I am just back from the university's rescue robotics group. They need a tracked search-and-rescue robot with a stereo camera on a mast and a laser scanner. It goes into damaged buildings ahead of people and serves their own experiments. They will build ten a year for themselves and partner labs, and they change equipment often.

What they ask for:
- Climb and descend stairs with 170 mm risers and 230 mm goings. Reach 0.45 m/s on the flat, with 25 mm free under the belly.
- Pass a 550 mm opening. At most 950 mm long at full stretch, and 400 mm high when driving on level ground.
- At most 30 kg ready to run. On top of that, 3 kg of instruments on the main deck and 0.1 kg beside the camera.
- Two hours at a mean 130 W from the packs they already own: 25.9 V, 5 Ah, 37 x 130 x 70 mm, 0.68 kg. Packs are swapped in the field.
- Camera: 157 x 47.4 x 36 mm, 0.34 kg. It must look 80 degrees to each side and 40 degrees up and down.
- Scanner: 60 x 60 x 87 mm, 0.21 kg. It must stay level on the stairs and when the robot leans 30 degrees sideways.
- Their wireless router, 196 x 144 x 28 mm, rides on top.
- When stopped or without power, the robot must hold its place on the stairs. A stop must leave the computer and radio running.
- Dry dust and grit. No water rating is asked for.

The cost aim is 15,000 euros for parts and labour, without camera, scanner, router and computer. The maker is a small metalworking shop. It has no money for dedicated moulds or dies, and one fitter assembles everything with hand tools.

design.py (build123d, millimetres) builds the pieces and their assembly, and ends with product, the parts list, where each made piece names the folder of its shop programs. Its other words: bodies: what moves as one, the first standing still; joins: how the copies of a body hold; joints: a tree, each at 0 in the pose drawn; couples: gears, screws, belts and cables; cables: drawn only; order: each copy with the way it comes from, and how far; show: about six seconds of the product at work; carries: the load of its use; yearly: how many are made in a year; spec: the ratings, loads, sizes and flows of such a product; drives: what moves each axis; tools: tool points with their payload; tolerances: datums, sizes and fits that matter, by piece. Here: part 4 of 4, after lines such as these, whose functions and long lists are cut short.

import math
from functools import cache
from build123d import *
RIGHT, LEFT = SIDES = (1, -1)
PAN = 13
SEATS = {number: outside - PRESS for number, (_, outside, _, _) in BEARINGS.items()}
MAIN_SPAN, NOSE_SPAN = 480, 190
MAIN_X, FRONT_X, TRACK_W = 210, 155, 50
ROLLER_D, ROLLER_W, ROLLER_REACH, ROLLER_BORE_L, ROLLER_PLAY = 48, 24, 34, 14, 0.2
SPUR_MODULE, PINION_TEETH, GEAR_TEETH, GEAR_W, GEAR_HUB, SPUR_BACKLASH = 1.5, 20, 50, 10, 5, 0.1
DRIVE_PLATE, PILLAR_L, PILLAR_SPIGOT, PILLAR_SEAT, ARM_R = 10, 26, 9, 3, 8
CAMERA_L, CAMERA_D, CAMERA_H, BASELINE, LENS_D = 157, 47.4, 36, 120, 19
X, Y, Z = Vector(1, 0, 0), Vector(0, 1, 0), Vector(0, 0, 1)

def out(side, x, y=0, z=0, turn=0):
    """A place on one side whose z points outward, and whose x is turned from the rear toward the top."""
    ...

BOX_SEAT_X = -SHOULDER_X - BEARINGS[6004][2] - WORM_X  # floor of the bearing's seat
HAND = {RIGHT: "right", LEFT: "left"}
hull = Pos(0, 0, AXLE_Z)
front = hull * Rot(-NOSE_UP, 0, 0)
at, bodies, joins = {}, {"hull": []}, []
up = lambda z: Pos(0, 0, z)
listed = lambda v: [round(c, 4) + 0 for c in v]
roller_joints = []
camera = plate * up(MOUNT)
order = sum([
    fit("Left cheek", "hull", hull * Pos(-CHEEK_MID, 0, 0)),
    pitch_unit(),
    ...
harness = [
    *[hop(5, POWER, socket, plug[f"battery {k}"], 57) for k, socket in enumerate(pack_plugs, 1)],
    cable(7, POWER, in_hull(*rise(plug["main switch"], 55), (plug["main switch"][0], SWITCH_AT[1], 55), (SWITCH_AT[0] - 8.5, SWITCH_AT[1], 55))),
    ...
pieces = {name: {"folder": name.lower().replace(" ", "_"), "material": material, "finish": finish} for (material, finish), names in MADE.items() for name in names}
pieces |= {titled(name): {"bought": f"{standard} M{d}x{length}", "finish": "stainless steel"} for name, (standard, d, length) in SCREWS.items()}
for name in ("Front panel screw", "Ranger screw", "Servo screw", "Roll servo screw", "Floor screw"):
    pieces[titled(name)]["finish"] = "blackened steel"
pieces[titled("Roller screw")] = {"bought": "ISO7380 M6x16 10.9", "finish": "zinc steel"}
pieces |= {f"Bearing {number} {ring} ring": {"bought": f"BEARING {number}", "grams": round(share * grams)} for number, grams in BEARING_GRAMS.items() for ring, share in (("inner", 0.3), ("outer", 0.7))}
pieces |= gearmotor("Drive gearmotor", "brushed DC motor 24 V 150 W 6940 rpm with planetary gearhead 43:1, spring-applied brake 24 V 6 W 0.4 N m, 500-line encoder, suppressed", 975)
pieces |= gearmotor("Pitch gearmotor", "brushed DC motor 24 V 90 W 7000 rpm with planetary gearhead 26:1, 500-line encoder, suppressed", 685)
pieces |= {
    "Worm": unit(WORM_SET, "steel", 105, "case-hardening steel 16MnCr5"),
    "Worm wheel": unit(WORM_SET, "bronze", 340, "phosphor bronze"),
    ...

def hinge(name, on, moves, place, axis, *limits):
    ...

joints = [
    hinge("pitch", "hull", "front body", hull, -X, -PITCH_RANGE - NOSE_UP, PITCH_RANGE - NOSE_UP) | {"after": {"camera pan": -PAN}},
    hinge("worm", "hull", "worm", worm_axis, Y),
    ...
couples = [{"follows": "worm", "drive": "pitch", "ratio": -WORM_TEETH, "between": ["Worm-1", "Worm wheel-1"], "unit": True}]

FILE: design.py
drives = [{"joint": "pitch", "by": ["Pitch gearmotor-1", "Pitch gearmotor shaft-1"], "rated": 30, "peak": 80, "speed": 45}]
# A servo stalls at 1.5 N m and carries a fifth of that for long
drives += [{"joint": joint, "by": [f"Servo-{k}", f"Servo horn-{k}"], "rated": 0.3, "peak": 1.5, "speed": 300} for k, joint in enumerate(("camera pan", "camera tilt", "scanner roll", "scanner tilt"), 1)]
for k, side in enumerate(SIDES, 1):
    drive, pinion, coupled, nose = (f"{HAND[side]} {name}" for name in ("drive", "pinion", "coupled wheels", "nose wheel"))
    nose_wheel, inner_wheel, outer_wheel, rear_wheel = (f"Wheel-{4 * k - n}" for n in (3, 2, 1, 0))
    joints += [
        hinge(drive, "hull", f"{HAND[side]} sprocket", hull * out(side, MAIN_X, MAIN_SPAN), X),
        hinge(pinion, "hull", pinion, at["Pinion"][k - 1], X),
        hinge(coupled, "hull", coupled, hull * out(side, MAIN_X), X),  # they run on the pitch shaft; here they turn on the hull, about the same axis
        hinge(nose, "front body", nose, front * out(side, FRONT_X, -NOSE_SPAN), X),
    ]
    couples += [
        {"follows": pinion, "drive": drive, "ratio": -GEAR_TEETH / PINION_TEETH, "between": [f"Pinion-{k}", f"Spur gear-{k}"]},
        {"follows": coupled, "drive": drive, "between": [outer_wheel, rear_wheel], "belt": f"Main track belt-{k}"},
        {"follows": nose, "drive": coupled, "between": [nose_wheel, inner_wheel], "belt": f"Front track belt-{k}"},
    ]
    drives.append({"joint": drive, "by": [f"Drive gearmotor-{k}", f"Drive gearmotor shaft-{k}"], "rated": 13, "peak": 22, "speed": 385, "brake": True})
for n, (name, body, place, k) in enumerate(roller_joints, 1):
    joints.append(hinge(name, body, name, place * up(ROLLER_REACH), X))
    drive, wheel, belt = ("drive", 4 * k, "Main") if body == "hull" else ("nose wheel", 4 * k - 3, "Front")
    couples.append({"follows": name, "drive": f"{HAND[SIDES[k - 1]]} {drive}", "between": [f"Roller-{n}", f"Wheel-{wheel}"], "belt": f"{belt} track belt-{k}"})

BEARING_SEATS = {  # bearing, and a point on the axis of its pressed seat
    "Bearing plate": (6002, (0, 0, 4.5)), "Motor plate": (6002, (0, 0, DRIVE_PLATE - 4.5)), "Nose hub": (6002, (0, 0, 4.5)),
    "Coupled hub": (6004, (0, 0, 6)), "Worm box": (6004, (BOX_SEAT_X + 6, 0, 0)),
}
tolerances = {name: {"general": "ISO 2768-mK", "features": [{"at": list(point), "d": SEATS[number], "size": "JS6"}]} for name, (number, point) in BEARING_SEATS.items()}

product = {
    "name": "Tracked search-and-rescue robot with a pitching front body, stereo camera mast and laser scanner",
    "yearly": 10,
    "pieces": pieces,
    "bodies": bodies,
    "joins": joins,
    "joints": joints,
    "couples": couples,
    "drives": drives,
    "tolerances": tolerances,
    "tools": [{"on": "Stereo camera-1", "at": listed((camera * Pos(0, -CAMERA_D / 2, CAMERA_H / 2)).position), "payload_kg": 0.1}],  # room for one more small sensor on the head
    "carries": [{"on": ["Deck-1"], "newtons": 30}],
    # Supply rails
    #   25.9 V, 20 A: three packs (twin 1.5 mm2 each), each through a 20 A fuse and an ideal diode of its own, then the 25 A fuse and the main switch (twin 2.5 mm2).
    #   Charge socket, 7 A: through a 7.5 A fuse (twin 1 mm2) and a diode to each pack, so it is never live. Each pack's protection board reads that pack's thermistor.
    #   25.9 V motor rail, 18 A: through the stop relay, whose coil the stop button and the link watchdog each cut; it feeds the three drivers (twin 1.5 mm2) and both servo rails.
    #     Above 31.3 V a chopper turns the motors' braking current into the resistor on the floor (twin 0.75 mm2).
    #   Two 12 V servo rails, 3 A each, one for the camera head and one for the gimbal: from regulators behind the stop relay and a 5 A fuse.
    #   25.9 V electronics rail, 5 A: through the 7.5 A fuse, and not cut by the stop button; it feeds the converter (twin 1 mm2), the 5 V, 1 A logic regulator,
    #     and through a 2 A fuse the lamps, the stop button and, behind that, the relay's coil and the brakes.
    #   12 V, 4 A, from the converter: computer with its fan, router and scanner. The camera is fed by its IEEE 1394 lead, the ranger and the inertial unit by USB.
    # Drivers and inputs
    #   Right, left and pitch motor: one 10 A driver each, by a twin 1 mm2 lead; each motor encoder goes to that driver by its own lead.
    #   Drivers: on one serial line of the board's controller, by a signal lead each. They take the speed, and give back encoder count, current and faults.
    #   Track brakes: lifted by the board's brake switch, by a lead each. Stop button, watchdog and loss of supply each apply them. The worm holds the front body.
    #   Pitch encoder and stop button: inputs of the controller, by their own leads. The status lamp shows the motor rail.
    #   Camera servos and the three lamps: the controller's half-duplex servo bus and two lamp switches, by the sleeved bundle and the junction block.
    #   Scanner servos: the same bus, by the gimbal lead. Each second servo hangs on the first.
    #   Controller, inertial unit, ranger and scanner: USB ports of the computer. Camera: its IEEE 1394 port. Router: its LAN port.
    "cables": harness,
    "order": order,
    "show": [
        {"move": {"right drive": 360, "left drive": 360, "camera pan": -60, "camera tilt": -20}, "seconds": 1.5},
        {"move": {"right drive": 720, "left drive": 720, "pitch": 78, "camera pan": -PAN, "camera tilt": -45, "scanner tilt": -35}, "seconds": 2},
        {"move": {"right drive": 1000, "left drive": 440, "pitch": -12, "camera pan": 60, "camera tilt": 20, "scanner tilt": 35, "scanner roll": 30}, "seconds": 2},
        {"move": {"right drive": 1260, "left drive": 700, "pitch": 0, "camera pan": 0, "camera tilt": 0, "scanner tilt": 0, "scanner roll": 0}, "seconds": 1},
    ],
    "spec": {"grams": 23000, "volts": 25.9, "watts": 130, "run_hours": 2},
}
